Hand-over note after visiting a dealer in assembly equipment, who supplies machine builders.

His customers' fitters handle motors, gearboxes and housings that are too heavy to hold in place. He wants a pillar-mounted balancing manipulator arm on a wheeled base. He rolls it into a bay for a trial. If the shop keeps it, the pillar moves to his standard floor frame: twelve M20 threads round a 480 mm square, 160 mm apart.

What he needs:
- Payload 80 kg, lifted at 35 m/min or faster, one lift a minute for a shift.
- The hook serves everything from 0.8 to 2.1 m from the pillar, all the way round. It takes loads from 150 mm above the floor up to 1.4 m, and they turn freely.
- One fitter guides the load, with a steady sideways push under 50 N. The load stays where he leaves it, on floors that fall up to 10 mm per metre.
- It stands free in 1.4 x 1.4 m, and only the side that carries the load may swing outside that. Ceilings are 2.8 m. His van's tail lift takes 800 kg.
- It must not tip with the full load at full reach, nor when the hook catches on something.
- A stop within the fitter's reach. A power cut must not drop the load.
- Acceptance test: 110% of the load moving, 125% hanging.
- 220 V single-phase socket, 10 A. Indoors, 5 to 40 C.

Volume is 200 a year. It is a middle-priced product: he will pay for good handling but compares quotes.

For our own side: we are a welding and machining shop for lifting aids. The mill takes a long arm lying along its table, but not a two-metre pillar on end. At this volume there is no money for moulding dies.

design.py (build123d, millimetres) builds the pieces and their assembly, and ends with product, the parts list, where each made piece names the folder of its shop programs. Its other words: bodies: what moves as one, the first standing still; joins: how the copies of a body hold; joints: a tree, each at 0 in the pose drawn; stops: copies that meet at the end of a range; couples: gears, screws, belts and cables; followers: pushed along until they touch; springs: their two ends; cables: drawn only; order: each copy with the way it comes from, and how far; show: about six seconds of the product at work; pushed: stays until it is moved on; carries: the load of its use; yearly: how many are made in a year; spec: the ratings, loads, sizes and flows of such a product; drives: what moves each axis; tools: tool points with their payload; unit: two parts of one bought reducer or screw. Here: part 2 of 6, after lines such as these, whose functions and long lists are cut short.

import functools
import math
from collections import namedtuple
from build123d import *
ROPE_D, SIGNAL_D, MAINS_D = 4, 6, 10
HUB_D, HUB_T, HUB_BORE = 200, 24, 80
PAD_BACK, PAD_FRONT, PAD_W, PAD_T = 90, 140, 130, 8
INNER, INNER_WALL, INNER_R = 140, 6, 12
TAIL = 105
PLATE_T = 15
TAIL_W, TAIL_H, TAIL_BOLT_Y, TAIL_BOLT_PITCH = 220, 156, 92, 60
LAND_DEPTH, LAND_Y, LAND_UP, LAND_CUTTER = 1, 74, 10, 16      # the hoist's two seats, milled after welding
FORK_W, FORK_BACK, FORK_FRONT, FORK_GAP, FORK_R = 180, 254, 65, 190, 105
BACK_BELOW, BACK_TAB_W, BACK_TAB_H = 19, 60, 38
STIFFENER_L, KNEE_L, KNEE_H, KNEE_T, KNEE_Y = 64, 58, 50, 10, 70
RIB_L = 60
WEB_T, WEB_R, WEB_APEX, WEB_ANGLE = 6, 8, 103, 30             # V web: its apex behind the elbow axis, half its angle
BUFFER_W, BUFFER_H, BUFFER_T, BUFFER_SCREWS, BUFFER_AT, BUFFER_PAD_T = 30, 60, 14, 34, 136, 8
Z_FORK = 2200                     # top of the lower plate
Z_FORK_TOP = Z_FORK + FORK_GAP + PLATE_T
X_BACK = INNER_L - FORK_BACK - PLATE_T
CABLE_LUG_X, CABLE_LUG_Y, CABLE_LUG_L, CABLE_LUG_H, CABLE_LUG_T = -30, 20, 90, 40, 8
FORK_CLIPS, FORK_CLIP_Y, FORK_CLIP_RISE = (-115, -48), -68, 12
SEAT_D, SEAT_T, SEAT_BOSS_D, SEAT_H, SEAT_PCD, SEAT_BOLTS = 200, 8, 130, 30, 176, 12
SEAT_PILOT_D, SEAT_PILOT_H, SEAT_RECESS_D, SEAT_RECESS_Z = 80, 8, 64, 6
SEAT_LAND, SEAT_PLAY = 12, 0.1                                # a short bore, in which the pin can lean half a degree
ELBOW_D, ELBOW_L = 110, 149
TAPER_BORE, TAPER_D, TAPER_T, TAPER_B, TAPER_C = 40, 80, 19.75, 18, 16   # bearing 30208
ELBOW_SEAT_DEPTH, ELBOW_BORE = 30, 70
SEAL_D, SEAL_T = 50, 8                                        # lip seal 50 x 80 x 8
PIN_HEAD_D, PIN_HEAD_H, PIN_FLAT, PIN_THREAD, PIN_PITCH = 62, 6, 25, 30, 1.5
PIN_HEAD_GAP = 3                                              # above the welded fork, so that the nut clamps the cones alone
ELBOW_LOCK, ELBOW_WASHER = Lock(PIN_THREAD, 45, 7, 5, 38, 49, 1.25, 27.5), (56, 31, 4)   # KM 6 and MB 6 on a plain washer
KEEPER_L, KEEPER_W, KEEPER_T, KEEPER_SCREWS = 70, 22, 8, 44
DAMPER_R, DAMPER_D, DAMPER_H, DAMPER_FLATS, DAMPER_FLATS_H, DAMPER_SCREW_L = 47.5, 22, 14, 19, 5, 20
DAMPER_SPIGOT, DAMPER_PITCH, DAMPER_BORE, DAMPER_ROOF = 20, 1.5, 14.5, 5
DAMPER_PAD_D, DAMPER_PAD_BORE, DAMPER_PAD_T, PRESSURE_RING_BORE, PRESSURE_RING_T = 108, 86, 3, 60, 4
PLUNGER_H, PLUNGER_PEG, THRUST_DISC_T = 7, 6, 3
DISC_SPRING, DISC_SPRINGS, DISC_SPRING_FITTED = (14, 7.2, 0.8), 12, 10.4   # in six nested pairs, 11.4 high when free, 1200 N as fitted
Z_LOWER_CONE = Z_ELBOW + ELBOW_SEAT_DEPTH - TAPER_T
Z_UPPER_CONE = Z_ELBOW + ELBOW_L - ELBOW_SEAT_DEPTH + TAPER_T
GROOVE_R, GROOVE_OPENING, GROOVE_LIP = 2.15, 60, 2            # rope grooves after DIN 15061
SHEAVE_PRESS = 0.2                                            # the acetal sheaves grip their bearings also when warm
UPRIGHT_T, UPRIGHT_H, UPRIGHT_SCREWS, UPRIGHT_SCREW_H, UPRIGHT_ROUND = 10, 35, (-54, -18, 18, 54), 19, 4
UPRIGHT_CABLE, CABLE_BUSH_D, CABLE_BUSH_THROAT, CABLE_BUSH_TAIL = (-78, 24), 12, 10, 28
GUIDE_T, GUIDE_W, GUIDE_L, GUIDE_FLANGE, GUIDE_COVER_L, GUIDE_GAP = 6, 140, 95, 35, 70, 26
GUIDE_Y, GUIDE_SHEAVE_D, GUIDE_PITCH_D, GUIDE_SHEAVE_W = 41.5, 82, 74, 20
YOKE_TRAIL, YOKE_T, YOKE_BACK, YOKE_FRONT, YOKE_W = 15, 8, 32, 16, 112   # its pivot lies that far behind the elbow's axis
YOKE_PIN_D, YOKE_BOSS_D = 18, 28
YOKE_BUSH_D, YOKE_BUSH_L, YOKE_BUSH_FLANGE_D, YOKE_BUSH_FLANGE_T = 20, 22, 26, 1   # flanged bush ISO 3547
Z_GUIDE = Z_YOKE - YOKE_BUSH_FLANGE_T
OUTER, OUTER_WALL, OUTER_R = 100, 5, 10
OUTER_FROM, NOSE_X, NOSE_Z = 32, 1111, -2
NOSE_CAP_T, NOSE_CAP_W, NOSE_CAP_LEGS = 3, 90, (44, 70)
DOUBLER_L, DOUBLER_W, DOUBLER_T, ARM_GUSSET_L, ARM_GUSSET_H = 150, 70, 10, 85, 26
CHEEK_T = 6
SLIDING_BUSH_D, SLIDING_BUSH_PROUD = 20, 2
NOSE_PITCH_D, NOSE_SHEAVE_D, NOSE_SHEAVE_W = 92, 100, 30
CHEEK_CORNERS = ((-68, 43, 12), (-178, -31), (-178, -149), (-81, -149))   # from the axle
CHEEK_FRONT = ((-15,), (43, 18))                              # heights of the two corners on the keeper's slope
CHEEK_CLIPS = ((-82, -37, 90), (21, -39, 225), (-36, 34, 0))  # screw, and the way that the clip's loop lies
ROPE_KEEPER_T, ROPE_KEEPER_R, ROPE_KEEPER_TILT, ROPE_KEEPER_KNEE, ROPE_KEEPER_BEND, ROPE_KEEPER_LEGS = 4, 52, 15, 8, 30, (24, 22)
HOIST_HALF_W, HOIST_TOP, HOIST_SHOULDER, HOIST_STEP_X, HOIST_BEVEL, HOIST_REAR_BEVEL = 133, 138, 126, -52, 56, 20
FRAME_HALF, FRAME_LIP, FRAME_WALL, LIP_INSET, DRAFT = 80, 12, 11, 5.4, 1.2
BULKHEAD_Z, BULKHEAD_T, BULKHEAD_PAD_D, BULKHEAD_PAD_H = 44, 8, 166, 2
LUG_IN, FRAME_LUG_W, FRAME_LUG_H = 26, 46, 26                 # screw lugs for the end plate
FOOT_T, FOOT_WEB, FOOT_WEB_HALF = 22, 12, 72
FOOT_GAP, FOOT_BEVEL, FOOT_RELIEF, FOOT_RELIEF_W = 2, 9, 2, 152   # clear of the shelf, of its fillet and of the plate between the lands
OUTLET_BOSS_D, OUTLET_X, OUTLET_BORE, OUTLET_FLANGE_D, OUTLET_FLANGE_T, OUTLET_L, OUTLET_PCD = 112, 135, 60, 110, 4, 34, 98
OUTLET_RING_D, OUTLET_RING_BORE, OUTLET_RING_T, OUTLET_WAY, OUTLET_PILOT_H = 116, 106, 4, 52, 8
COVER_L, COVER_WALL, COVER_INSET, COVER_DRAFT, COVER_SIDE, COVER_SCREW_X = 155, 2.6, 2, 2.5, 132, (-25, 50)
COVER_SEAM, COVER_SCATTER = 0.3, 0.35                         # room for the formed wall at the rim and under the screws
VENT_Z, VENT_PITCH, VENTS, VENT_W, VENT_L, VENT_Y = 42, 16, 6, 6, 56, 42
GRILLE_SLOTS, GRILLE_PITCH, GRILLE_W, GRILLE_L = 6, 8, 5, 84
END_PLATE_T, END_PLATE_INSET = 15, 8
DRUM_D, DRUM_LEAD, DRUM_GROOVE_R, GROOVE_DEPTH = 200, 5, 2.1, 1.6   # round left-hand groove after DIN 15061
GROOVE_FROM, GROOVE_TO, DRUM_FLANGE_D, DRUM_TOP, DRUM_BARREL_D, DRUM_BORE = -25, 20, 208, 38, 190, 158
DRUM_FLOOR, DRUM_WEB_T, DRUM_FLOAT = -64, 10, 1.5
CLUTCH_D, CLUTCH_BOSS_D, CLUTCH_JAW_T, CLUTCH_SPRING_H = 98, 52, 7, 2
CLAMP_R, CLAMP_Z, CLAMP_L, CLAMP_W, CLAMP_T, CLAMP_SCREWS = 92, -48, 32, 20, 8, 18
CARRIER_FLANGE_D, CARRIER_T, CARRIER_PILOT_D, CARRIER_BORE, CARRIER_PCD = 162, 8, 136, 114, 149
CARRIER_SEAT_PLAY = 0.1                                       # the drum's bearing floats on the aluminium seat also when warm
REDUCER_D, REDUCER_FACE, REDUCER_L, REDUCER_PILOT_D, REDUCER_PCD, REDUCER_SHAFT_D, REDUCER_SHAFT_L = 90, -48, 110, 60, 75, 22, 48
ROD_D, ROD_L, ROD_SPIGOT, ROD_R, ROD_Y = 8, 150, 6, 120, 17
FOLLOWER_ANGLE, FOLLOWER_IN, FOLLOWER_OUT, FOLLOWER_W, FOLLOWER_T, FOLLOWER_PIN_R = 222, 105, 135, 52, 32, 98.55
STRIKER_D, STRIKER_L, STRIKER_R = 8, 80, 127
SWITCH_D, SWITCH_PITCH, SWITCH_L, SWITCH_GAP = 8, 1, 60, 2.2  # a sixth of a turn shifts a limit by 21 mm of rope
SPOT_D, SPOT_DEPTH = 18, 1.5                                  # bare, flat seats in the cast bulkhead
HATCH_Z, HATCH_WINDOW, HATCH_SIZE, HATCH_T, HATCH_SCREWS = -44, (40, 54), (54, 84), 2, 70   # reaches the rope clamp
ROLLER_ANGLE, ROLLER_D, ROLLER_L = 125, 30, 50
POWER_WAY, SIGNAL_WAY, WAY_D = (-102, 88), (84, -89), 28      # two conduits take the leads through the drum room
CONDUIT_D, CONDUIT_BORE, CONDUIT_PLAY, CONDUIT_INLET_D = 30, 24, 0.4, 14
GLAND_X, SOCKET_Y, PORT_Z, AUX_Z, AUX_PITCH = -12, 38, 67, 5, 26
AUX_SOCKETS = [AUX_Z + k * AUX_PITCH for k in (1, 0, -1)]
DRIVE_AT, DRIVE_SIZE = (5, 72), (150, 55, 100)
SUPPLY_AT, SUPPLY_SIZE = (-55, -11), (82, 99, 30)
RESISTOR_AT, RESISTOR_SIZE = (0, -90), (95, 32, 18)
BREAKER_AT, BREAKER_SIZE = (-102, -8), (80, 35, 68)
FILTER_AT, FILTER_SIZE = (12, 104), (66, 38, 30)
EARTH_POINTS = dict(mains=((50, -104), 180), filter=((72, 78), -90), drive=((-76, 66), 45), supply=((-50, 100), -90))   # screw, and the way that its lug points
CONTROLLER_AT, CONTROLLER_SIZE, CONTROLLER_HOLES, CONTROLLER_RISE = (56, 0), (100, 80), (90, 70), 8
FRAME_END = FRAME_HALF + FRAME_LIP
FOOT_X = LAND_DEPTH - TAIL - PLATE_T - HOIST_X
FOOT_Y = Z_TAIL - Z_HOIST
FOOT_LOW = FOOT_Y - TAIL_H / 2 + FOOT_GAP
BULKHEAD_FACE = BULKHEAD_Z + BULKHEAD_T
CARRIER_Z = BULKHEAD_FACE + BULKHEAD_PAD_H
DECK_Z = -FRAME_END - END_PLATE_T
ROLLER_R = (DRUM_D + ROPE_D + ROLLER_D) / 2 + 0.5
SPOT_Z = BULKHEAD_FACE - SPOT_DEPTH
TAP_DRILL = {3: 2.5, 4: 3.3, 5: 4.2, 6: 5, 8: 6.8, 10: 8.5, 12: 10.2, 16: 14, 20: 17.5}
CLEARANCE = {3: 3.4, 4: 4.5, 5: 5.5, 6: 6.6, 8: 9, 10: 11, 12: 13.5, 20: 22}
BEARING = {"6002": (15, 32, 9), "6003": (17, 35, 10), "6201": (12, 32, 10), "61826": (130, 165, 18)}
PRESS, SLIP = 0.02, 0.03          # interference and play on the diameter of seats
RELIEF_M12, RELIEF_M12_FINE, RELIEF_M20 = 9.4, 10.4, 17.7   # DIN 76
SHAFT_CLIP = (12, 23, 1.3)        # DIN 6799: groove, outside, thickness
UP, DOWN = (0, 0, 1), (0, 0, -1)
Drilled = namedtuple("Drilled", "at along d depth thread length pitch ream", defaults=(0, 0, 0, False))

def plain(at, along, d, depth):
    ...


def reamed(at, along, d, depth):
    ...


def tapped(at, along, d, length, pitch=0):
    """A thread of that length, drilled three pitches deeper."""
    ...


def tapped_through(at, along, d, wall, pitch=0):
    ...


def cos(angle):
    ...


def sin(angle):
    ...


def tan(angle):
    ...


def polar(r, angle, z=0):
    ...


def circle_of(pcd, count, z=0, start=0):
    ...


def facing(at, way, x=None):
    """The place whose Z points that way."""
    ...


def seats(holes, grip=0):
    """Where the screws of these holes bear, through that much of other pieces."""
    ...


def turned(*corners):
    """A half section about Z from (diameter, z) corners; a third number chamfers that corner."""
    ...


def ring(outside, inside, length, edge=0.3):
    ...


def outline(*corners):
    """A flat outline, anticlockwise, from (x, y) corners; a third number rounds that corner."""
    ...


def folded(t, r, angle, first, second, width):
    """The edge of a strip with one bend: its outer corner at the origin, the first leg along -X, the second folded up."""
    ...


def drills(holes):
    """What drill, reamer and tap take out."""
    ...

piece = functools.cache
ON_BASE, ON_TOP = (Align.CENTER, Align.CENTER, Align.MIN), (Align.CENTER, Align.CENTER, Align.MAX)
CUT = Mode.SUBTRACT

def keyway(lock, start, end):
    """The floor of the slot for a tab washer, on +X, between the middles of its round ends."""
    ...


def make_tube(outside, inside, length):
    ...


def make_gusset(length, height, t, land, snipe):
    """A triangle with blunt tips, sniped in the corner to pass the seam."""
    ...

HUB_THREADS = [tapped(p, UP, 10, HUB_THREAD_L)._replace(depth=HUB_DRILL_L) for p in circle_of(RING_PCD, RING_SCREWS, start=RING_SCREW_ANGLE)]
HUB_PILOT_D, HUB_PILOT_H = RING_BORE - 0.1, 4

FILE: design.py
@piece
def make_arm_hub(stock=0):
    pilot = HUB_PILOT_D + stock
    with BuildPart() as hub:
        revolve(turned((HUB_BORE, -HUB_PILOT_H, 1), (pilot, -HUB_PILOT_H, 1 + stock / 2), (pilot, -stock), (HUB_D, -stock, 1 + stock), (HUB_D, HUB_T, 1), (HUB_BORE, HUB_T, 1)), Axis.Z)
        add(drills(HUB_THREADS), mode=CUT)
    return hub.part


# ================================================================ inner arm
@piece
def make_arm_pad():
    with BuildPart() as pad:
        extrude(outline((-PAD_BACK, -PAD_W / 2, 6), (PAD_FRONT, -PAD_W / 2, 6), (PAD_FRONT, PAD_W / 2, 6), (-PAD_BACK, PAD_W / 2, 6)), PAD_T)
    return pad.part


@piece
def make_inner_tube():
    with BuildPart() as tube:
        with BuildSketch(Plane.YZ):
            RectangleRounded(INNER, INNER, INNER_R)
            RectangleRounded(INNER - 2 * INNER_WALL, INNER - 2 * INNER_WALL, INNER_R - INNER_WALL, mode=CUT)
        extrude(amount=TAIL + X_BACK)
    return tube.part


TAIL_BOLTS = [(s * TAIL_BOLT_Y, k * TAIL_BOLT_PITCH) for s in (1, -1) for k in (-1, 0, 1)]
TAIL_DOWELS = [(s * TAIL_BOLT_Y, TAIL_BOLT_PITCH / 2) for s in (1, -1)]
TAIL_HOLES = [plain((*p, PLATE_T), DOWN, CLEARANCE[10], PLATE_T + 1) for p in TAIL_BOLTS]
TAIL_FITS = [reamed((*p, LAND_DEPTH), UP, 8 + SLIP, PLATE_T + 1) for p in TAIL_DOWELS]


@piece
def tail_blank():
    with BuildPart() as plate:
        with BuildSketch():
            RectangleRounded(TAIL_W, TAIL_H, 6)
            Circle(10, mode=CUT)  # vents the tube
        extrude(amount=PLATE_T)
    return plate.part


@piece
def make_tail_plate():
    """The hoist's foot bears on a land under each row of bolts; the lands run out above the shelf's fillet."""
    with BuildPart() as plate:
        add(tail_blank())
        for side in (1, -1):
            with BuildSketch(Plane.YZ.offset(side * LAND_Y)):
                with Locations((LAND_UP, LAND_DEPTH - LAND_CUTTER / 2)):
                    SlotCenterToCenter(TAIL_H, LAND_CUTTER)
            extrude(amount=side * TAIL_W / 2, mode=CUT)
        add(drills(TAIL_HOLES + TAIL_FITS), mode=CUT)
    return plate.part


CABLE_LUG_THREAD = [tapped_through((14, CABLE_LUG_H - 12, CABLE_LUG_T), DOWN, 4, CABLE_LUG_T)]


@piece
def make_cable_lug():
    with BuildPart() as lug:
        extrude(outline((0, 0), (CABLE_LUG_L, 0), (CABLE_LUG_L, CABLE_LUG_H, 28), (0, CABLE_LUG_H, 10)), CABLE_LUG_T)
        add(drills(CABLE_LUG_THREAD), mode=CUT)
    return lug.part


BACK_H = BACK_BELOW + FORK_GAP + 2 * PLATE_T
BACK_CLIP = [tapped((-BACK_TAB_W / 2 + 12, BACK_H + BACK_TAB_H, PLATE_T / 2), (0, -1, 0), 4, 8)]


@piece
def make_back_plate():
    w, tab = FORK_W / 2, BACK_TAB_W / 2
    with BuildPart() as plate:
        extrude(outline((-w, 0, 3), (w, 0, 3), (w, BACK_H), (tab, BACK_H, 5), (tab, BACK_H + BACK_TAB_H, 3),
                        (-tab, BACK_H + BACK_TAB_H, 3), (-tab, BACK_H, 5), (-w, BACK_H)), PLATE_T)
        with Locations((0, BACK_H / 2)):
            Hole(10)  # vents the web
        add(drills(BACK_CLIP), mode=CUT)
    return plate.part


@piece
def make_stiffener():
    with BuildPart() as plate:
        extrude(outline((-STIFFENER_L, -FORK_W / 2, 3), (0, -FORK_W / 2), (0, FORK_W / 2), (-STIFFENER_L, FORK_W / 2, 3)), PLATE_T)
    return plate.part


def make_knee():
    return make_gusset(KNEE_L, KNEE_H, KNEE_T, 6, 9)


def make_fork_rib():
    return make_gusset(RIB_L, BACK_TAB_H - 4, KNEE_T, 6, 6)


KEEPER_X = -PIN_FLAT - 0.2 - KEEPER_W / 2
KEEPER_THREADS = [tapped_through((KEEPER_X, s * KEEPER_SCREWS / 2, PLATE_T), DOWN, 6, PLATE_T) for s in (1, -1)]
FORK_CLIP_THREADS = [tapped((x, FORK_CLIP_Y, PLATE_T), DOWN, 4, 8) for x in FORK_CLIPS]
DAMPER_HOLES = [tapped_through((0, s * DAMPER_R, PLATE_T), DOWN, DAMPER_SPIGOT, PLATE_T, DAMPER_PITCH) for s in (1, -1)]


@piece
def make_upper_fork_plate():
    with BuildPart() as plate:
        extrude(outline((-FORK_BACK, -FORK_W / 2), (FORK_FRONT, -FORK_W / 2, 2), (FORK_FRONT, FORK_W / 2, 2), (-FORK_BACK, FORK_W / 2)), PLATE_T)
        revolve(turned((0, 0), (SEAL_D, 0), (SEAL_D, PLATE_T - 0.5), (SEAL_D + 1, PLATE_T), (0, PLATE_T)), Axis.Z, mode=CUT)
        add(drills(KEEPER_THREADS + FORK_CLIP_THREADS + DAMPER_HOLES), mode=CUT)
    return plate.part


SEAT_THREADS = [tapped_through(p, DOWN, 8, PLATE_T) for p in circle_of(SEAT_PCD, SEAT_BOLTS, PLATE_T, 180 / SEAT_BOLTS)]


@piece
def make_lower_fork_plate():
    with BuildPart() as plate:
        with BuildSketch() as flat:
            Circle(FORK_R)
            Rectangle(FORK_BACK, FORK_W, align=(Align.MAX, Align.CENTER))
            fillet(flat.vertices().filter_by_position(Axis.X, -FORK_R, 0), 30)
        extrude(amount=PLATE_T)
        revolve(turned((0, 0), (SEAT_PILOT_D, 0), (SEAT_PILOT_D, PLATE_T - 0.5), (SEAT_PILOT_D + 1, PLATE_T), (0, PLATE_T)), Axis.Z, mode=CUT)
        add(drills(SEAT_THREADS), mode=CUT)
    return plate.part


WEB_LEG = (FORK_BACK - WEB_APEX - WEB_T * sin(WEB_ANGLE)) / cos(WEB_ANGLE)
WEB_FOLD = (WEB_T, WEB_R, 180 - 2 * WEB_ANGLE, WEB_LEG, WEB_LEG, FORK_GAP)


@piece
def make_fork_web():
    with BuildPart() as web:
        extrude(folded(*WEB_FOLD), FORK_GAP, dir=(0, -1, 0))
    return web.part


BUFFER_THREADS = [tapped_through((0, s * BUFFER_SCREWS / 2, BUFFER_PAD_T), DOWN, 6, BUFFER_PAD_T) for s in (1, -1)]
BUFFER_INSERT_T = 5


@piece
def make_buffer_pad():
    with BuildPart() as pad:
        with BuildSketch():
            RectangleRounded(BUFFER_W + 4, BUFFER_H + 6, 4)
        extrude(amount=BUFFER_PAD_T)
        add(drills(BUFFER_THREADS), mode=CUT)
    return pad.part


@piece
def make_buffer():
    with BuildPart() as buffer:
        with BuildSketch():
            RectangleRounded(BUFFER_W, BUFFER_H, 6)
        extrude(amount=BUFFER_T)
        with Locations(*[(h.at.X, h.at.Y, BUFFER_T) for h in BUFFER_THREADS]):
            CounterBoreHole(CLEARANCE[6] / 2, 7, BUFFER_T - BUFFER_INSERT_T)
    return buffer.part


# ================================================================ A2
SEAT_HOLES = [plain(p, DOWN, CLEARANCE[8], SEAT_T + 1) for p in circle_of(SEAT_PCD, SEAT_BOLTS, SEAT_T, 180 / SEAT_BOLTS)]


@piece
def make_elbow_seat():
    pilot, bore, land = SEAT_PILOT_D - 0.06, TAPER_BORE + SEAT_PLAY, SEAT_H - SEAT_LAND
    with BuildPart() as seat:
        revolve(turned((SEAT_RECESS_D, -SEAT_PILOT_H, 0.5), (pilot, -SEAT_PILOT_H, 1), (pilot, 0), (SEAT_D, 0, 0.5), (SEAT_D, SEAT_T, 1), (SEAT_BOSS_D, SEAT_T),
                       (SEAT_BOSS_D, SEAT_H, 2), (bore, SEAT_H, 1), (bore, land), (bore + 1, land - 0.5), (bore + 1, SEAT_RECESS_Z), (SEAT_RECESS_D, SEAT_RECESS_Z)), Axis.Z)
        add(drills(SEAT_HOLES), mode=CUT)
    return seat.part


@piece
def make_elbow_hub(stock=0):
    seat, top = TAPER_D - PRESS - stock, ELBOW_L - ELBOW_SEAT_DEPTH
    with BuildPart() as hub:
        revolve(turned((seat, 0, 1), (ELBOW_D, 0, 0.5), (ELBOW_D, ELBOW_L, 0.5), (seat, ELBOW_L, 1), (seat, top), (ELBOW_BORE, top),
                       (ELBOW_BORE, ELBOW_SEAT_DEPTH), (seat, ELBOW_SEAT_DEPTH)), Axis.Z)
    return hub.part


@piece
def make_taper_cone():
    with BuildPart() as cone:
        revolve(turned((TAPER_BORE, 0, 1), (58, 0), (58, 2), (72.3, TAPER_T - TAPER_C), (65.2, TAPER_B), (TAPER_BORE, TAPER_B, 1)), Axis.Z)
    return cone.part


@piece
def make_taper_cup():
    with BuildPart() as cup:
        revolve(turned((72.4, TAPER_T - TAPER_C), (TAPER_D, TAPER_T - TAPER_C, 0.5), (TAPER_D, TAPER_T, 1), (64.4, TAPER_T)), Axis.Z)
    return cup.part


@piece
def make_lip_seal():
    with BuildPart() as seal:
        revolve(turned((SEAL_D + 4, 0), (TAPER_D, 0), (TAPER_D, SEAL_T, 0.5), (TAPER_D - 4, SEAL_T), (TAPER_D - 4, 2.5), (SEAL_D + 7, 2.5),
                       (SEAL_D + 5, SEAL_T - 1), (SEAL_D + 2, SEAL_T - 1), (SEAL_D - 0.08, SEAL_T - 2.5)), Axis.Z)
    return seal.part


@piece
def make_seal_ring():
    with BuildPart() as spacer:
        revolve(ring(SEAL_D, TAPER_BORE + 0.1, Z_LOWER_CONE - Z_FORK - SEAT_H, 1), Axis.Z)
    return spacer.part


@piece
def make_elbow_spacer():
    with BuildPart() as spacer:
        revolve(ring(49, TAPER_BORE + 0.5, Z_UPPER_CONE - Z_LOWER_CONE - 2 * TAPER_B, 0.5), Axis.Z)
    return spacer.part


PIN_NUT = Z_FORK + SEAT_RECESS_Z - Z_UPPER_CONE
PIN_END, PIN_KEYWAY, PIN_HEAD = PIN_NUT - 15, PIN_NUT - 3, Z_FORK_TOP + PIN_HEAD_GAP - Z_UPPER_CONE
PIN_KEYWAY_FLOOR = keyway(ELBOW_LOCK, PIN_KEYWAY, PIN_END)


@piece
def make_elbow_pin():
    shank, neck, relief = TAPER_BORE - PRESS, SEAL_D - SLIP, PIN_THREAD - 2.4
    with BuildPart() as pin:
        revolve(turned((0, PIN_END), (PIN_THREAD, PIN_END, 1.2), (PIN_THREAD, PIN_NUT + 1), (relief, PIN_NUT + 1), (relief, PIN_NUT + 4.5), (shank, PIN_NUT + 4.5, 1),
                       (shank, 0), (neck, 0, 1), (neck, PIN_HEAD), (PIN_HEAD_D, PIN_HEAD), (PIN_HEAD_D, PIN_HEAD + PIN_HEAD_H, 1), (0, PIN_HEAD + PIN_HEAD_H)), Axis.Z)
        with Locations((0, PIN_FLAT, PIN_HEAD)):
            Box(PIN_HEAD_D, 10, PIN_HEAD_H, align=(Align.CENTER, Align.MIN, Align.MIN), mode=CUT)
        extrude(Rot(0, 0, -90) * PIN_KEYWAY_FLOOR, PIN_THREAD / 2, mode=CUT)
    return pin.part


@piece
def make_pin_keeper():
    with BuildPart() as keeper:
        with BuildSketch():
            RectangleRounded(KEEPER_L, KEEPER_W, 3)
            with GridLocations(KEEPER_SCREWS, 0, 2, 1):
                Circle(CLEARANCE[6] / 2, mode=CUT)
        extrude(amount=KEEPER_T)
    return keeper.part


# Under the rated load the rope turns the elbow with 13 N m at most (see the yoke). Two plungers press a ring of lining on the hub with
# 2400 N, or 0.7 MPa: 29 N m at a friction of 0.25, and 24 N at the nose. A tenth of wear costs 9 %, which their screws take up.
DAMPER_THREAD = [tapped_through((0, 0, DAMPER_H), DOWN, 10, DAMPER_H - DAMPER_ROOF)]
DAMPER_RELIEF = 3.15


@piece
def make_damper_body():
    with BuildPart() as body:
        revolve(turned((DAMPER_BORE, -PLATE_T, 0.3), (DAMPER_SPIGOT, -PLATE_T, 1), (DAMPER_SPIGOT, -DAMPER_RELIEF), (RELIEF_M20, -DAMPER_RELIEF), (RELIEF_M20, 0), (DAMPER_D, 0),
                       (DAMPER_D, DAMPER_H, 0.5), (TAP_DRILL[10], DAMPER_H), (TAP_DRILL[10], DAMPER_ROOF), (DAMPER_BORE, DAMPER_ROOF)), Axis.Z)
        with Locations((0, DAMPER_FLATS / 2 + 2, DAMPER_H), (0, -DAMPER_FLATS / 2 - 2, DAMPER_H)):
            Box(DAMPER_D, 4, DAMPER_FLATS_H, align=ON_TOP, mode=CUT)
        add(drills(DAMPER_THREAD), mode=CUT)
    return body.part


@piece
def make_thrust_disc():
    with BuildPart() as disc:
        Cylinder(DISC_SPRING[0] / 2, THRUST_DISC_T, align=ON_BASE)
    return disc.part


PLUNGER_D, PLUNGER_PEG_H = DAMPER_BORE - 0.1, PRESSURE_RING_T - 0.5


@piece
def make_damper_plunger():
    """Its peg keeps the pressure ring from turning."""
    with BuildPart() as plunger:
        revolve(turned((0, -PLUNGER_PEG_H), (PLUNGER_PEG, -PLUNGER_PEG_H, 0.5), (PLUNGER_PEG, 0), (PLUNGER_D, 0), (PLUNGER_D, PLUNGER_H), (0, PLUNGER_H)), Axis.Z)
    return plunger.part


@piece
def make_pressure_ring():
    with BuildPart() as plate:
        with BuildSketch():
            Circle(DAMPER_PAD_D / 2)
            Circle(PRESSURE_RING_BORE / 2, mode=CUT)
            with GridLocations(0, 2 * DAMPER_R, 1, 2):
                Circle(PLUNGER_PEG / 2 + 0.2, mode=CUT)
        extrude(amount=PRESSURE_RING_T)
    return plate.part


def make_damper_pad():
    return make_tube(DAMPER_PAD_D, DAMPER_PAD_BORE, DAMPER_PAD_T)


@piece
def make_damper_spring():
    """Nested pairs of discs that lean in turn, rims outward at both ends, as pressed."""
    outside, inside, t = DISC_SPRING
    pairs = DISC_SPRINGS // 2
    pitch = DISC_SPRING_FITTED / pairs
    with BuildPart() as stack:
        for k in range(pairs):
            rim, eye = (k * pitch + (pitch - 2 * t) * lean for lean in ((0, 1), (1, 0))[k % 2])
            top_rim, top_eye = (z + 2 * t + 0.02 * (k < pairs - 1) for z in (rim, eye))
            revolve(turned((inside, eye), (outside, rim), (outside, top_rim), (inside, top_eye)), Axis.Z)
    return stack.part


# ================================================================ rope guide
UPRIGHT_HOLES = [plain((y, UPRIGHT_SCREW_H, UPRIGHT_T), DOWN, CLEARANCE[6], UPRIGHT_T + 1) for y in UPRIGHT_SCREWS]


@piece
def upright_blank():
    """The signal cable, with its plugs on, is laid into the notch from above."""
    with BuildPart() as plate:
        with BuildSketch():
            Rectangle(FORK_W, UPRIGHT_H, align=(Align.CENTER, Align.MIN))
            with Locations(UPRIGHT_CABLE):
                Circle(CABLE_BUSH_D / 2, mode=CUT)
                Rectangle(CABLE_BUSH_THROAT, UPRIGHT_H, align=(Align.CENTER, Align.MIN), mode=CUT)
        extrude(amount=UPRIGHT_T)
    return plate.part


@piece
def make_guide_upright():
    with BuildPart() as plate:
        add(upright_blank())
        ends = plate.edges().filter_by(Axis.Y).group_by(Axis.Z)[-1].sort_by(Axis.X)
        fillet([ends[0], ends[-1]], UPRIGHT_ROUND)  # the folding elbow sweeps the cable over them
        add(drills(UPRIGHT_HOLES), mode=CUT)
    return plate.part


@piece
def make_cable_bush():
    """Slit along one side; its tapered tail spreads the cable's bend."""
    flange, front = CABLE_BUSH_D + 3, UPRIGHT_T + 2
    with BuildPart() as bush:
        revolve(turned((SIGNAL_D, -2), (flange, -2, 0.5), (flange, 0), (CABLE_BUSH_D, 0), (CABLE_BUSH_D, UPRIGHT_T), (flange, UPRIGHT_T), (flange, front, 0.5),
                       (CABLE_BUSH_D, front), (SIGNAL_D + 2, front + CABLE_BUSH_TAIL), (SIGNAL_D, front + CABLE_BUSH_TAIL)), Axis.Z)
        Box(0.4, flange, 4 * CABLE_BUSH_TAIL, align=(Align.CENTER, Align.MIN, Align.CENTER), mode=CUT)
    return bush.part


GUIDE_X, GUIDE_POST_BORE = FORK_FRONT - UPRIGHT_T, 8.2
GUIDE_FOLD = (GUIDE_T, GUIDE_T, 90, GUIDE_L, GUIDE_FLANGE, GUIDE_W)
GUIDE_BOSS_HOLE = Pos(-GUIDE_X - YOKE_TRAIL, 0) * Circle(YOKE_BOSS_D / 2 + 0.1)
GUIDE_FLANGE_THREADS = [tapped_through((0, y, Z_GUIDE - Z_FORK_TOP - UPRIGHT_SCREW_H), (-1, 0, 0), 6, GUIDE_T) for y in UPRIGHT_SCREWS]


@piece
def make_guide_base():
    with BuildPart() as base:
        extrude(folded(*GUIDE_FOLD), GUIDE_W, dir=(0, -1, 0))
        extrude(GUIDE_BOSS_HOLE, GUIDE_T, mode=CUT)
        add(drills(GUIDE_FLANGE_THREADS), mode=CUT)
    return base.part


# The two sheaves stand on a yoke that the rope swings round as the elbow folds: by 42 degrees at 45, 65 at 90 and 92 at the buffer.
# So the rope passes within 15.5 mm of the elbow's axis in every pose, and its 830 N hardly turn the outer arm.
YOKE_BOSS_L = YOKE_BUSH_L - YOKE_BUSH_FLANGE_T
YOKE_BOSS_BORE = [reamed((0, 0, YOKE_BOSS_L), DOWN, YOKE_BUSH_D - PRESS, YOKE_BOSS_L + 2)]
YOKE_PIN_HOLE = [plain((-YOKE_TRAIL, 0, YOKE_T), DOWN, YOKE_PIN_D, YOKE_T + 1)]
YOKE_THREADS = [tapped_through((0, s * GUIDE_Y, YOKE_T), DOWN, 8, YOKE_T) for s in (1, -1)]
YOKE_CLIP_Z = -YOKE_BUSH_L - 0.3 - SHAFT_CLIP[2]
YOKE_PIN_END = YOKE_CLIP_Z - 3.4


@piece
def make_yoke_boss(stock=0):
    bore, edge = YOKE_BUSH_D - PRESS - stock, 0.5 + stock / 2
    with BuildPart() as boss:
        revolve(turned((bore, 0), (YOKE_BOSS_D, 0), (YOKE_BOSS_D, YOKE_BOSS_L), (bore, YOKE_BOSS_L, edge)), Axis.Z)
    return boss.part


@piece
def make_yoke_bush():
    bore, neck = YOKE_PIN_D + SLIP, -YOKE_BUSH_FLANGE_T
    with BuildPart() as bush:
        revolve(turned((bore, -YOKE_BUSH_L), (YOKE_BUSH_D, -YOKE_BUSH_L, 0.4), (YOKE_BUSH_D, neck), (YOKE_BUSH_FLANGE_D, neck), (YOKE_BUSH_FLANGE_D, 0), (bore, 0, 0.5)), Axis.Z)
    return bush.part


@piece
def make_guide_yoke():
    with BuildPart() as yoke:
        with BuildSketch():
            with Locations(((YOKE_FRONT - YOKE_BACK) / 2, 0)):
                RectangleRounded(YOKE_FRONT + YOKE_BACK, YOKE_W, 12)
        extrude(amount=YOKE_T)
        add(drills(YOKE_PIN_HOLE + YOKE_THREADS), mode=CUT)
    return yoke.part


@piece
def make_yoke_pin():
    """Welded into the yoke from above, where its chamfer takes the seam."""
    groove, _, t = SHAFT_CLIP
    shank, low, high = YOKE_PIN_D - PRESS, YOKE_CLIP_Z - 0.025, YOKE_CLIP_Z + t + 0.025
    with BuildPart() as pin:
        revolve(turned((0, YOKE_PIN_END), (shank, YOKE_PIN_END, 1), (shank, low), (groove, low), (groove, high), (shank, high), (shank, YOKE_T, 3), (0, YOKE_T)), Axis.Z)
    return pin.part


@piece
def make_guide_cover():
    with BuildPart() as cover:
        with BuildSketch():
            RectangleRounded(GUIDE_COVER_L, GUIDE_W, 5)
            with GridLocations(0, 2 * GUIDE_Y, 1, 2):
                Circle(CLEARANCE[8] / 2, mode=CUT)
        extrude(amount=GUIDE_T)
    return cover.part


GUIDE_COLLAR = (GUIDE_GAP - BEARING["6201"][2]) / 2


@piece
def make_guide_post():
    seat = BEARING["6201"][0] - 0.01
    with BuildPart() as post:
        revolve(turned((GUIDE_POST_BORE, 0, 0.3), (17.5, 0, 0.5), (17.5, GUIDE_COLLAR), (seat, GUIDE_COLLAR), (seat, GUIDE_GAP - 0.5, 0.5), (GUIDE_POST_BORE, GUIDE_GAP - 0.5)), Axis.Z)
    return post.part


@piece
def make_guide_spacer():
    with BuildPart() as spacer:
        revolve(ring(17.5, 12.2, GUIDE_COLLAR), Axis.Z)
    return spacer.part


def groove_half_width(pitch_d, outside):
    """From the middle of a sheave's groove to where its rounded lip runs out in the rim."""
    flank = GROOVE_OPENING / 2
    return GROOVE_R / cos(flank) + ((outside - pitch_d + ROPE_D) / 2 - GROOVE_R) * tan(flank) + GROOVE_LIP * tan(45 - flank / 2)


def rope_groove(pitch_d, outside):
    """The section of a sheave's groove: a round root, flared flanks and rounded lips."""
    flank, rim = GROOVE_OPENING / 2, outside / 2
    apex = (pitch_d - ROPE_D) / 2 + GROOVE_R - GROOVE_R / sin(flank)
    mouth, past = (rim - apex) * tan(flank), groove_half_width(pitch_d, outside) + 0.5
    return Plane.XZ * outline((apex, 0, GROOVE_R), (rim, -mouth, GROOVE_LIP), (rim, -past), (rim + 1, -past), (rim + 1, past), (rim, past), (rim, mouth, GROOVE_LIP))


GUIDE_GROOVE, NOSE_GROOVE = rope_groove(GUIDE_PITCH_D, GUIDE_SHEAVE_D), rope_groove(NOSE_PITCH_D, NOSE_SHEAVE_D)

@piece
def make_guide_sheave():
    _, seat, width = BEARING["6201"]
    half, seat = GUIDE_SHEAVE_W / 2, seat - SHEAVE_PRESS
    with BuildPart() as sheave:
        revolve(turned((seat, -half, 1), (GUIDE_SHEAVE_D, -half, 1), (GUIDE_SHEAVE_D, half, 1), (27, half, 0.5), (27, width / 2), (seat, width / 2)), Axis.Z)
        revolve(GUIDE_GROOVE, Axis.Z, mode=CUT)
    return sheave.part


# ================================================================ outer arm
NOSE_SLOPE = NOSE_X + NOSE_Z - (NOSE_CAP_T + 1) * math.sqrt(2)    # x + z along the tube's cut-back nose


@piece
def make_outer_tube():
    with BuildPart() as tube:
        with BuildSketch(Plane.YZ.offset(OUTER_FROM)):
            RectangleRounded(OUTER, OUTER, OUTER_R)
            RectangleRounded(OUTER - 2 * OUTER_WALL, OUTER - 2 * OUTER_WALL, OUTER_R - OUTER_WALL, mode=CUT)
        extrude(amount=NOSE_X - NOSE_CAP_T - OUTER_FROM)
        Hole(ELBOW_D / 2 + 0.1)
        extrude(Plane.XZ * outline((NOSE_X, NOSE_SLOPE - NOSE_X), (NOSE_X, OUTER), (NOSE_SLOPE - OUTER, OUTER)), OUTER, both=True, mode=CUT)
    return tube.part


@piece
def make_doubler():
    with BuildPart() as plate:
        with BuildSketch():
            add(outline((0, -DOUBLER_W / 2), (DOUBLER_L, -DOUBLER_W / 2, 4), (DOUBLER_L, DOUBLER_W / 2, 4), (0, DOUBLER_W / 2)))
            Circle(ELBOW_D / 2 + 0.1, mode=CUT)
        extrude(amount=DOUBLER_T)
    return plate.part


def make_arm_gusset():
    return make_gusset(ARM_GUSSET_L, ARM_GUSSET_H, KNEE_T, 6, 6)


NOSE_FOLD = (NOSE_CAP_T, NOSE_CAP_T, 45, *NOSE_CAP_LEGS, NOSE_CAP_W)
NOSE_VENT = [plain((50 * cos(45), 0, 50 * sin(45)), (-sin(45), 0, cos(45)), 6, NOSE_CAP_T + 1)]


@piece
def make_nose_cap():
    with BuildPart() as cap:
        extrude(folded(*NOSE_FOLD), NOSE_CAP_W, dir=(0, -1, 0))
        add(drills(NOSE_VENT), mode=CUT)
    return cap.part


AXLE_D = BEARING["6002"][0]
CHEEK_THREADS = [tapped_through((x, z, CHEEK_T), DOWN, 4, CHEEK_T) for x, z, _ in CHEEK_CLIPS]
CHEEK_BORE, FAR_CHEEK_BORE = [[reamed((0, 0, CHEEK_T), DOWN, d + SLIP, CHEEK_T + 2)] for d in (AXLE_D, SLIDING_BUSH_D)]


@piece
def make_cheek(far=False):
    front = [((ROPE_KEEPER_R - z * sin(ROPE_KEEPER_TILT)) / cos(ROPE_KEEPER_TILT), z, *r) for z, *r in CHEEK_FRONT]
    with BuildPart() as cheek:
        extrude(outline(*CHEEK_CORNERS, *front), CHEEK_T)
        add(drills(CHEEK_THREADS + (FAR_CHEEK_BORE if far else CHEEK_BORE)), mode=CUT)
    return cheek.part


def make_far_cheek():
    return make_cheek(far=True)


# The keeper lies 2 mm off the sheave's rim. Its lip is bent away, so that the rope can lean out by 30 degrees, and then meets only the bend.
ROPE_KEEPER_FOLD = (ROPE_KEEPER_T, ROPE_KEEPER_T, ROPE_KEEPER_BEND, *ROPE_KEEPER_LEGS, OUTER + CHEEK_T)
ROPE_KEEPER_HOLES = [plain((s * 13 * cos(a), 0, 13 * sin(a)), (-sin(a), 0, cos(a)), 4, ROPE_KEEPER_T + 1) for s, a in ((-1, 0), (1, ROPE_KEEPER_BEND))]


@piece
def make_rope_keeper():
    with BuildPart() as keeper:
        extrude(folded(*ROPE_KEEPER_FOLD), OUTER + CHEEK_T, dir=(0, -1, 0))
        add(drills(ROPE_KEEPER_HOLES), mode=CUT)
    return keeper.part


NOSE_WEB = NOSE_SHEAVE_W - 2 * BEARING["6002"][2]


@piece
def make_nose_sheave():
    half, seat = NOSE_SHEAVE_W / 2, BEARING["6002"][1] - SHEAVE_PRESS
    with BuildPart() as sheave:
        revolve(turned((seat, -half, 0.5), (NOSE_SHEAVE_D, -half, 2), (NOSE_SHEAVE_D, half, 2), (seat, half, 0.5), (seat, NOSE_WEB / 2), (28, NOSE_WEB / 2),
                       (28, -NOSE_WEB / 2), (seat, -NOSE_WEB / 2)), Axis.Z)
        revolve(NOSE_GROOVE, Axis.Z, mode=CUT)
    return sheave.part


# The nut clamps the inner rings against the near cheek alone. The far cheek carries the axle on a bush that slides in it, so the gap
# between the cheeks may be anything from 98 to 101.5.
NOSE_W = OUTER + 2 * CHEEK_T
AXLE_GRIP, AXLE_THREAD_L, AXLE_HEAD_D, AXLE_HEAD_H, AXLE_FLATS = NOSE_W + SLIDING_BUSH_PROUD, 17, 22, 6, 19
SLIDING_BUSH_L = (NOSE_W - NOSE_SHEAVE_W) / 2 + SLIDING_BUSH_PROUD


@piece
def make_nose_axle():
    shank, shoulder, end = AXLE_D - 0.01, 2 - AXLE_GRIP, -AXLE_GRIP - AXLE_THREAD_L
    with BuildPart() as axle:
        revolve(turned((0, end), (12, end, 1.2), (12, shoulder - 3.5), (RELIEF_M12, shoulder - 3.5), (RELIEF_M12, shoulder), (shank, shoulder, 0.5), (shank, 0),
                       (AXLE_HEAD_D, 0), (AXLE_HEAD_D, AXLE_HEAD_H, 1), (0, AXLE_HEAD_H)), Axis.Z)
        with GridLocations(0, AXLE_FLATS + 4, 1, 2):
            Box(AXLE_HEAD_D, 4, AXLE_HEAD_H, align=ON_BASE, mode=CUT)
    return axle.part


@piece
def make_axle_spacer(length):
    with BuildPart() as spacer:
        revolve(ring(19.5, AXLE_D + 0.5, length), Axis.Z)
    return spacer.part


def make_side_spacer():
    return make_axle_spacer((OUTER - NOSE_SHEAVE_W) / 2)


def make_middle_spacer():
    return make_axle_spacer(NOSE_WEB)


@piece
def make_sliding_bush():
    with BuildPart() as bush:
        revolve(ring(SLIDING_BUSH_D - SLIP, AXLE_D + SLIP, SLIDING_BUSH_L), Axis.Z)
    return bush.part


# ================================================================ A3: frame and covers
def hoist_section(inset, z=0, front=HOIST_HALF_W, rear=HOIST_HALF_W, top=HOIST_TOP, shoulder=HOIST_SHOULDER, bevel=HOIST_BEVEL):
    """The hoist's outline across the drum, drawn in by inset all round."""
    slide, round_out, round_in = inset * tan(22.5), max(16 - inset, 4), 4 + min(inset, 9)
    upper = [(front - inset, top - bevel - slide, round_out), (front - bevel - slide, top - inset, round_out),
             (HOIST_STEP_X + slide, top - inset, round_out), (HOIST_STEP_X - top + shoulder + slide, shoulder - inset, round_in),
             (HOIST_REAR_BEVEL - rear + slide, shoulder - inset, round_out), (inset - rear, shoulder - HOIST_REAR_BEVEL - slide, round_out)]
    return Pos(0, 0, z) * outline(*upper, *[(x, -y, r) for x, y, r in reversed(upper)])


def on_frame(point, normal, z):
    """A point on the frame's drafted outside, and the way into the wall there."""
    normal = Vector(normal).normalized()
    return Vector(*point, z) - normal * abs(z) * tan(DRAFT), -(normal * cos(DRAFT) + Vector(0, 0, math.copysign(sin(DRAFT), z)))


BEVEL_MIDDLE = (HOIST_HALF_W - HOIST_BEVEL / 2, HOIST_TOP - HOIST_BEVEL / 2)
LUG_X, LUG_Y = HOIST_HALF_W - LUG_IN + 8, HOIST_TOP - LUG_IN + 8
END_SCREWS = [(LUG_X, 0), (0, LUG_Y), (-LUG_X, 0), (0, -LUG_Y)]
END_DOWELS = [(LUG_X, 13), (-LUG_X, 13)]
FOLLOWER_TURN = Rot(0, 0, FOLLOWER_ANGLE)
RODS = [(FOLLOWER_TURN * Pos(ROD_R, s * ROD_Y)).position for s in (1, -1)] + [polar(ROLLER_R, ROLLER_ANGLE)]


def foot_screws(at, size, turn, face, down, length=9):
    """The two screws of a boxed electric part, one beyond each end."""
    return [tapped(Vector(*at, face) + polar(s * (size[0] / 2 + 6), turn), down, 4, length) for s in (1, -1)]


END_THREADS = [tapped((*p, -FRAME_END), UP, 6, 13) for p in END_SCREWS]
END_DOWEL_HOLES = [reamed((*p, -FRAME_END), UP, 6 - PRESS, 14) for p in END_DOWELS]
CARRIER_THREADS = [tapped_through(p, DOWN, 5, BULKHEAD_T + BULKHEAD_PAD_H) for p in circle_of(CARRIER_PCD, 8, CARRIER_Z, 22.5)]
BREAKER_THREADS = foot_screws(BREAKER_AT, BREAKER_SIZE, 90, BULKHEAD_FACE, DOWN, BULKHEAD_T + 2)
FILTER_THREADS = foot_screws(FILTER_AT, FILTER_SIZE, 0, BULKHEAD_FACE, DOWN, BULKHEAD_T + 2)
SWITCH_AT = tuple(polar(STRIKER_R, FOLLOWER_ANGLE))[:2]
EARTH_AT = [at for at, _ in EARTH_POINTS.values()]
SPOT_FACES = [plain((*p, BULKHEAD_FACE), DOWN, SPOT_D, SPOT_DEPTH) for p in (*EARTH_AT, SWITCH_AT)]
EARTH_THREADS = [tapped_through((*p, SPOT_Z), DOWN, 5, BULKHEAD_T) for p in EARTH_AT]
WAY_HOLES = [plain((*p, BULKHEAD_FACE), DOWN, WAY_D, BULKHEAD_T + 1) for p in (POWER_WAY, SIGNAL_WAY)]
UPPER_SWITCH_THREAD = [tapped_through((*SWITCH_AT, SPOT_Z), DOWN, SWITCH_D, BULKHEAD_T, SWITCH_PITCH)]
ROD_HOLES = [reamed((p.X, p.Y, BULKHEAD_FACE), DOWN, ROD_SPIGOT - PRESS, BULKHEAD_T + 2) for p in RODS]
BULKHEAD_HOLES = EARTH_THREADS + UPPER_SWITCH_THREAD + ROD_HOLES
FOOT_THREADS = [tapped_through((FOOT_X, FOOT_Y + y, z), (-1, 0, 0), 10, FOOT_T) for z, y in TAIL_BOLTS]
FOOT_DOWEL_HOLES = [reamed((FOOT_X, FOOT_Y + y, z), (-1, 0, 0), 8 - PRESS, 14) for z, y in TAIL_DOWELS]
OUTLET_ANGLES = (0, 120, 240)
OUTLET_PLACE = facing((OUTLET_X, DRUM_D / 2, 0), (1, 0, 0), (0, 1, 0))
OUTLET_THREADS = [tapped((OUTLET_PLACE * Pos(polar(OUTLET_PCD / 2, a))).position, (-1, 0, 0), 5, 11) for a in OUTLET_ANGLES]
COVER_THREADS = [tapped_through((x, s * (HOIST_TOP - LIP_INSET), e * (FRAME_HALF + FRAME_LIP / 2)), (0, -s, 0), 4, FRAME_WALL - LIP_INSET)
                 for e in (1, -1) for s in (1, -1) for x in COVER_SCREW_X]


def port(point, normal, z):
    at, along = on_frame(point, normal, z)
    return Drilled(at, along, 14.5, FRAME_WALL + 8, 16, FRAME_WALL + 4, 1.5)


GLAND_THREAD = [port((GLAND_X, -HOIST_TOP), (0, -1), PORT_Z)]
SIGNAL_THREAD = [port((HOIST_HALF_W, SOCKET_Y), (1, 0), PORT_Z)]
AUX_THREADS = [port((BEVEL_MIDDLE[0], -BEVEL_MIDDLE[1]), (1, -1), z) for z in AUX_SOCKETS]
HATCH_AT, HATCH_INWARD = on_frame((-HOIST_HALF_W, 0), (-1, 0), HATCH_Z)
HATCH_PLACE = facing(HATCH_AT, -HATCH_INWARD, HATCH_INWARD.cross(Vector(0, 1, 0)))
HATCH_THREADS = [tapped_through(HATCH_AT + Vector(0, s * HATCH_SCREWS / 2, 0), HATCH_INWARD, 4, FRAME_WALL) for s in (1, -1)]
HATCH_OPENING = Plane((-HOIST_HALF_W, 0, HATCH_Z), x_dir=UP, z_dir=(-1, 0, 0)) * RectangleRounded(*HATCH_WINDOW, 10)
FRAME_JIG_HOLES = HATCH_THREADS + COVER_THREADS + GLAND_THREAD + SIGNAL_THREAD + AUX_THREADS + BREAKER_THREADS + FILTER_THREADS


@piece
def frame_outside(stock=0):
    """The frame's skin, drafted both ways from the parting at z = 0, with stock on its machined faces."""
    end, low, high = FRAME_END + stock, FOOT_LOW, FOOT_Y + TAIL_H / 2
    root, back, knee = HOIST_HALF_W - 8, FOOT_X - FOOT_T, HOIST_BEVEL - HOIST_TOP + 4
    with BuildPart() as skin:
        loft([hoist_section(abs(z) * tan(DRAFT), z) for z in (-end, 0, end)], ruled=True)
        boss = turned((0, -100), (64, -100), (OUTLET_BOSS_D, -24), (OUTLET_BOSS_D, stock), (0, stock))
        add(OUTLET_PLACE * Solid.revolve(boss, 360, Axis.Z))
        extrude(outline((back, low, 5), (FOOT_X + 3 + stock / 2, low), (FOOT_X + 3 + stock / 2, high), (back, high, 5)), TAIL_W / 2, both=True, taper=DRAFT)
        for web in (outline((root, high - 2 - FOOT_WEB), (back + 6, high - 2 - FOOT_WEB), (back + 6, high - 2), (root, high - 2)),
                    outline((root, knee + 4), (back + 6, low + 6), (back + 6, low + 6 + FOOT_WEB), (root, knee + 4 + FOOT_WEB))):
            extrude(web, FOOT_WEB_HALF, both=True, taper=DRAFT)
        extrude(outline((root, knee + 10), (back + 6, low + 12), (back + 6, high - 8), (root, high - 8)), 4, both=True)
        roots = skin.edges().filter_by_position(Axis.X, root, back + 2).filter_by_position(Axis.Y, low, high)
        fillet([e for e in roots if e.length > 40 and e.is_interior], 3)
    return skin.part


@piece
def frame_rooms(reach, stock=0):
    """Drum room and motor room, joined through the bulkhead: the shape of the sand core."""
    with BuildPart() as rooms:
        extrude(hoist_section(FRAME_WALL, -reach), reach + BULKHEAD_Z)
        fillet(rooms.edges().group_by(Axis.Z)[-1], 3)
        with BuildPart() as motor_room:
            extrude(hoist_section(FRAME_WALL, BULKHEAD_FACE), reach - BULKHEAD_FACE)
            fillet(motor_room.edges().group_by(Axis.Z)[0], 3)
            revolve(turned((0, BULKHEAD_FACE), (BULKHEAD_PAD_D, BULKHEAD_FACE), (BULKHEAD_PAD_D, CARRIER_Z + stock), (0, CARRIER_Z + stock)), Axis.Z, mode=CUT)
        Cylinder(CARRIER_PILOT_D / 2 - stock, FRAME_HALF, align=ON_BASE)
        add(OUTLET_PLACE * Solid.revolve(turned((0, -95), (44, -95), (80, -30), (80, -FRAME_WALL, 3), (0, -FRAME_WALL)), 360, Axis.Z))
        with BuildSketch(Plane.XY.offset(-FRAME_END - stock)):
            for x, y in END_SCREWS:
                with Locations(Pos(x, y) * Rot(0, 0, math.degrees(math.atan2(y, x))) * Pos(7, 0)):
                    RectangleRounded(30, FRAME_LUG_W, 7)
        extrude(amount=FRAME_LUG_H + stock, mode=CUT)
    return rooms.part


@piece
def make_hoist_frame():
    with BuildPart() as frame:
        add(frame_outside())
        add(frame_rooms(FRAME_END + 5), mode=CUT)
        for way in (1, -1):  # the lips that the covers slide over
            with BuildSketch(Plane.XY.offset(way * FRAME_HALF)):
                add(hoist_section(-3))
                add(hoist_section(LIP_INSET), mode=CUT)
            extrude(amount=way * FRAME_LIP, mode=CUT)
        with Locations((FOOT_X, FOOT_Y, 0)):
            Box(10, TAIL_H + 10, TAIL_W + 10, align=(Align.MIN, Align.CENTER, Align.CENTER), mode=CUT)
            Box(2 * FOOT_RELIEF, TAIL_H + 10, FOOT_RELIEF_W, mode=CUT)
        extrude(outline((FOOT_X - FOOT_BEVEL - 1, FOOT_LOW - 1), (FOOT_X, FOOT_LOW - 1), (FOOT_X, FOOT_LOW + FOOT_BEVEL)), TAIL_W, both=True, mode=CUT)
        revolve(turned((0, CARRIER_Z - 0.5), (CARRIER_PILOT_D, CARRIER_Z - 0.5), (CARRIER_PILOT_D + 1, CARRIER_Z), (0, CARRIER_Z)), Axis.Z, mode=CUT)
        with Locations(OUTLET_PLACE):
            Cylinder(OUTLET_BORE / 2, FRAME_WALL + 1, align=ON_TOP, mode=CUT)
        extrude(HATCH_OPENING, -FRAME_WALL - 1, mode=CUT)
        with Locations(*seats(SPOT_FACES)):
            Cylinder(SPOT_D / 2, SPOT_DEPTH, align=ON_TOP, mode=CUT)
        add(drills(END_THREADS + END_DOWEL_HOLES + CARRIER_THREADS + BULKHEAD_HOLES + WAY_HOLES + FOOT_THREADS + FOOT_DOWEL_HOLES + OUTLET_THREADS + FRAME_JIG_HOLES), mode=CUT)
    return frame.part


@piece
def make_rope_hatch():
    with BuildPart() as hatch:
        with BuildSketch():
            RectangleRounded(*HATCH_SIZE, 8)
            with GridLocations(0, HATCH_SCREWS, 1, 2):
                Circle(CLEARANCE[4] / 2, mode=CUT)
        extrude(amount=HATCH_T)
    return hatch.part


COVER_NOSE = dict(front=HOIST_HALF_W - 6, top=HOIST_TOP - 7, shoulder=HOIST_SHOULDER - 2, bevel=HOIST_BEVEL - 2)


@piece
def cover_skin(wall, below=0):
    """The cover's outside, or with wall its inside; below carries it on past the rim."""
    side = COVER_INSET + COVER_SIDE * tan(COVER_DRAFT)
    with BuildPart() as skin:
        loft([hoist_section(COVER_INSET - below * tan(COVER_DRAFT) + wall, -below),
              hoist_section(side + wall, COVER_SIDE - 0.15 * wall),
              hoist_section(side + 1 + 0.95 * wall, COVER_L - 5 - 0.4 * wall, **COVER_NOSE),
              hoist_section(side + 6 + 0.4 * wall, COVER_L - wall, **COVER_NOSE)], ruled=True)
    return skin.part


VENT_SLOTS = [(s * VENT_Y, VENT_Z + k * VENT_PITCH) for s in (1, -1) for k in range(VENTS)]
GRILLE_Z = VENT_Z + (VENTS - 1) * VENT_PITCH / 2
GRILLE_PLANES = [Plane((BEVEL_MIDDLE[0], s * BEVEL_MIDDLE[1], GRILLE_Z), x_dir=(0, 0, 1), z_dir=(1, s, 0)) for s in (1, -1)]
COVER_SCREW_Y = HOIST_TOP - COVER_INSET - FRAME_LIP / 2 * tan(COVER_DRAFT)
COVER_HOLES = [plain((x, s * COVER_SCREW_Y, FRAME_LIP / 2 - COVER_SEAM), (0, -s, 0), CLEARANCE[4], 5) for s in (1, -1) for x in COVER_SCREW_X]


@piece
def make_hoist_cover():
    with BuildPart() as cover:
        add(cover_skin(0))
        add(cover_skin(COVER_WALL, 1), mode=CUT)
        with BuildSketch(Plane.YZ.offset(HOIST_HALF_W)):
            with Locations(*VENT_SLOTS):
                SlotOverall(VENT_L, VENT_W)
        extrude(amount=-16, mode=CUT)
        with BuildSketch(*GRILLE_PLANES):
            with GridLocations(0, GRILLE_PITCH, 1, GRILLE_SLOTS):
                SlotOverall(GRILLE_L, GRILLE_W)
        extrude(amount=-16, mode=CUT)
        add(drills(COVER_HOLES), mode=CUT)
    return cover.part


OUTLET_HOLES = [plain(polar(OUTLET_PCD / 2, a, OUTLET_FLANGE_T), DOWN, CLEARANCE[5], OUTLET_FLANGE_T + 1) for a in OUTLET_ANGLES]


@piece
def make_rope_outlet():
    pilot = OUTLET_BORE - 0.2
    with BuildPart() as outlet:
        revolve(turned((OUTLET_WAY, -OUTLET_PILOT_H, 1.5), (pilot, -OUTLET_PILOT_H, 0.5), (pilot, 0), (OUTLET_FLANGE_D, 0), (OUTLET_FLANGE_D, OUTLET_FLANGE_T, 0.5), (84, OUTLET_FLANGE_T),
                       (82, 14), (70, 20), (66, OUTLET_L, 1.5), (OUTLET_WAY, OUTLET_L, 2)), Axis.Z)
        add(drills(OUTLET_HOLES), mode=CUT)
    return outlet.part


@piece
def make_outlet_ring():
    with BuildPart() as bezel:
        with BuildSketch() as flat:
            Circle(OUTLET_RING_D / 2)
            Circle(OUTLET_RING_BORE / 2 - 1, mode=CUT)
            with Locations(*[polar(OUTLET_PCD / 2, a) for a in OUTLET_ANGLES]):
                Circle(6.5)
                Circle(CLEARANCE[5] / 2, mode=CUT)
        extrude(amount=OUTLET_RING_T)
    return bezel.part


# ================================================================ A3: drive
CONTROLLER_SCREWS = [(CONTROLLER_AT[0] + a * CONTROLLER_HOLES[0] / 2, CONTROLLER_AT[1] + b * CONTROLLER_HOLES[1] / 2) for a in (1, -1) for b in (1, -1)]

# The end plate's Z is the drum's, from its outer face.
END_HOLES = [plain((*p, END_PLATE_T), DOWN, CLEARANCE[6], END_PLATE_T + 1) for p in END_SCREWS]
END_FITS = [reamed((*p, END_PLATE_T), DOWN, 6 + SLIP, END_PLATE_T + 2) for p in END_DOWELS]
END_ROD_HOLES = [plain((p.X, p.Y, END_PLATE_T), DOWN, ROD_D + 0.2, END_PLATE_T + 1) for p in RODS]
END_WAY_HOLES = [plain((*p, END_PLATE_T), DOWN, WAY_D, END_PLATE_T + 1) for p in (POWER_WAY, SIGNAL_WAY)]
LOWER_SWITCH_THREAD = [tapped_through((*SWITCH_AT, 0), UP, SWITCH_D, END_PLATE_T, SWITCH_PITCH)]
DRIVE_THREADS = foot_screws(DRIVE_AT, DRIVE_SIZE, 0, 0, UP)
SUPPLY_THREADS = foot_screws(SUPPLY_AT, SUPPLY_SIZE, 90, 0, UP)
RESISTOR_THREADS = foot_screws(RESISTOR_AT, RESISTOR_SIZE, 0, 0, UP)
CONTROLLER_THREADS = [tapped((*p, 0), UP, 3, 8) for p in CONTROLLER_SCREWS]
END_DECK_THREADS = DRIVE_THREADS + SUPPLY_THREADS + RESISTOR_THREADS + CONTROLLER_THREADS + LOWER_SWITCH_THREAD
END_BORE, END_LEAD_IN = CLUTCH_BOSS_D + 6, 1


@piece
def make_end_plate():
    """It carries the electrics and steadies the three rods and the two conduits; the clutch's nut stands free in its hole."""
    with BuildPart() as plate:
        with BuildSketch():
            add(hoist_section(END_PLATE_INSET))
            Circle(END_BORE / 2, mode=CUT)
        extrude(amount=END_PLATE_T)
        for hole in END_ROD_HOLES + END_WAY_HOLES:
            with Locations(hole.at):
                Cone(hole.d / 2, hole.d / 2 + END_LEAD_IN, END_LEAD_IN, align=ON_TOP, mode=CUT)
        add(drills(END_HOLES + END_FITS + END_ROD_HOLES + END_WAY_HOLES + END_DECK_THREADS), mode=CUT)
    return plate.part


CONDUIT_SHOULDER = CONDUIT_PLAY - FRAME_END - BULKHEAD_Z
CONDUIT_TOP, CONDUIT_END = BULKHEAD_T + 1, DECK_Z - 1 - BULKHEAD_Z
CONDUIT_INLETS = [plain((CONDUIT_D / 2, 0, z - BULKHEAD_Z), (-1, 0, 0), CONDUIT_INLET_D, CONDUIT_D / 3) for z in AUX_SOCKETS]


@piece
def make_power_conduit():
    """Pressed into the bulkhead, up to its shoulder on z = 0; the end plate slips over its other end. It lines both holes."""
    tight, free = WAY_D + 0.08, WAY_D - 0.3
    with BuildPart() as conduit:
        revolve(turned((CONDUIT_BORE, CONDUIT_END, 0.8), (free, CONDUIT_END, 0.5), (free, CONDUIT_SHOULDER), (CONDUIT_D, CONDUIT_SHOULDER),
                       (CONDUIT_D, 0), (tight, 0), (tight, CONDUIT_TOP, 0.5), (CONDUIT_BORE, CONDUIT_TOP, 0.8)), Axis.Z)
    return conduit.part


@piece
def make_signal_conduit():
    """An inlet faces the back of each of the three sockets."""
    with BuildPart() as conduit:
        add(make_power_conduit())
        add(drills(CONDUIT_INLETS), mode=CUT)
    return conduit.part


CARRIER_HOLES = [plain(p, DOWN, CLEARANCE[5], CARRIER_T + 1) for p in circle_of(CARRIER_PCD, 8, CARRIER_Z + CARRIER_T, 22.5)]
CARRIER_REDUCER_HOLES = [plain(p, UP, CLEARANCE[6], CARRIER_T + 1) for p in circle_of(REDUCER_PCD, 4, REDUCER_FACE - CARRIER_T, 45)]


@piece
def make_reducer_carrier():
    seat, _, width = BEARING["61826"]
    pilot, seat, floor, shoulder = CARRIER_PILOT_D - 0.1, seat - CARRIER_SEAT_PLAY, REDUCER_FACE - CARRIER_T, DRUM_TOP + DRUM_FLOAT
    with BuildPart() as carrier:
        revolve(turned((REDUCER_PILOT_D, floor, 0.5), (seat - 3, floor, 1), (seat - 3, DRUM_TOP - width - 5), (seat, DRUM_TOP - width - 2), (seat, shoulder), (pilot, shoulder, 0.5),
                       (pilot, CARRIER_Z), (CARRIER_FLANGE_D, CARRIER_Z), (CARRIER_FLANGE_D, CARRIER_Z + CARRIER_T, 0.5), (CARRIER_BORE, CARRIER_Z + CARRIER_T, 1),
                       (CARRIER_BORE, REDUCER_FACE), (REDUCER_PILOT_D, REDUCER_FACE, 0.5)), Axis.Z)
        add(drills(CARRIER_HOLES + CARRIER_REDUCER_HOLES), mode=CUT)
    return carrier.part


CLAMP_THREADS = [tapped_through((0, -CLAMP_R, CLAMP_Z + s * CLAMP_SCREWS / 2), (0, 1, 0), 6, CLAMP_R - DRUM_BORE / 2) for s in (1, -1)]
DRUM_KEYWAY = REDUCER_SHAFT_D / 2 + 2.8
DRUM_RELIEF = 9
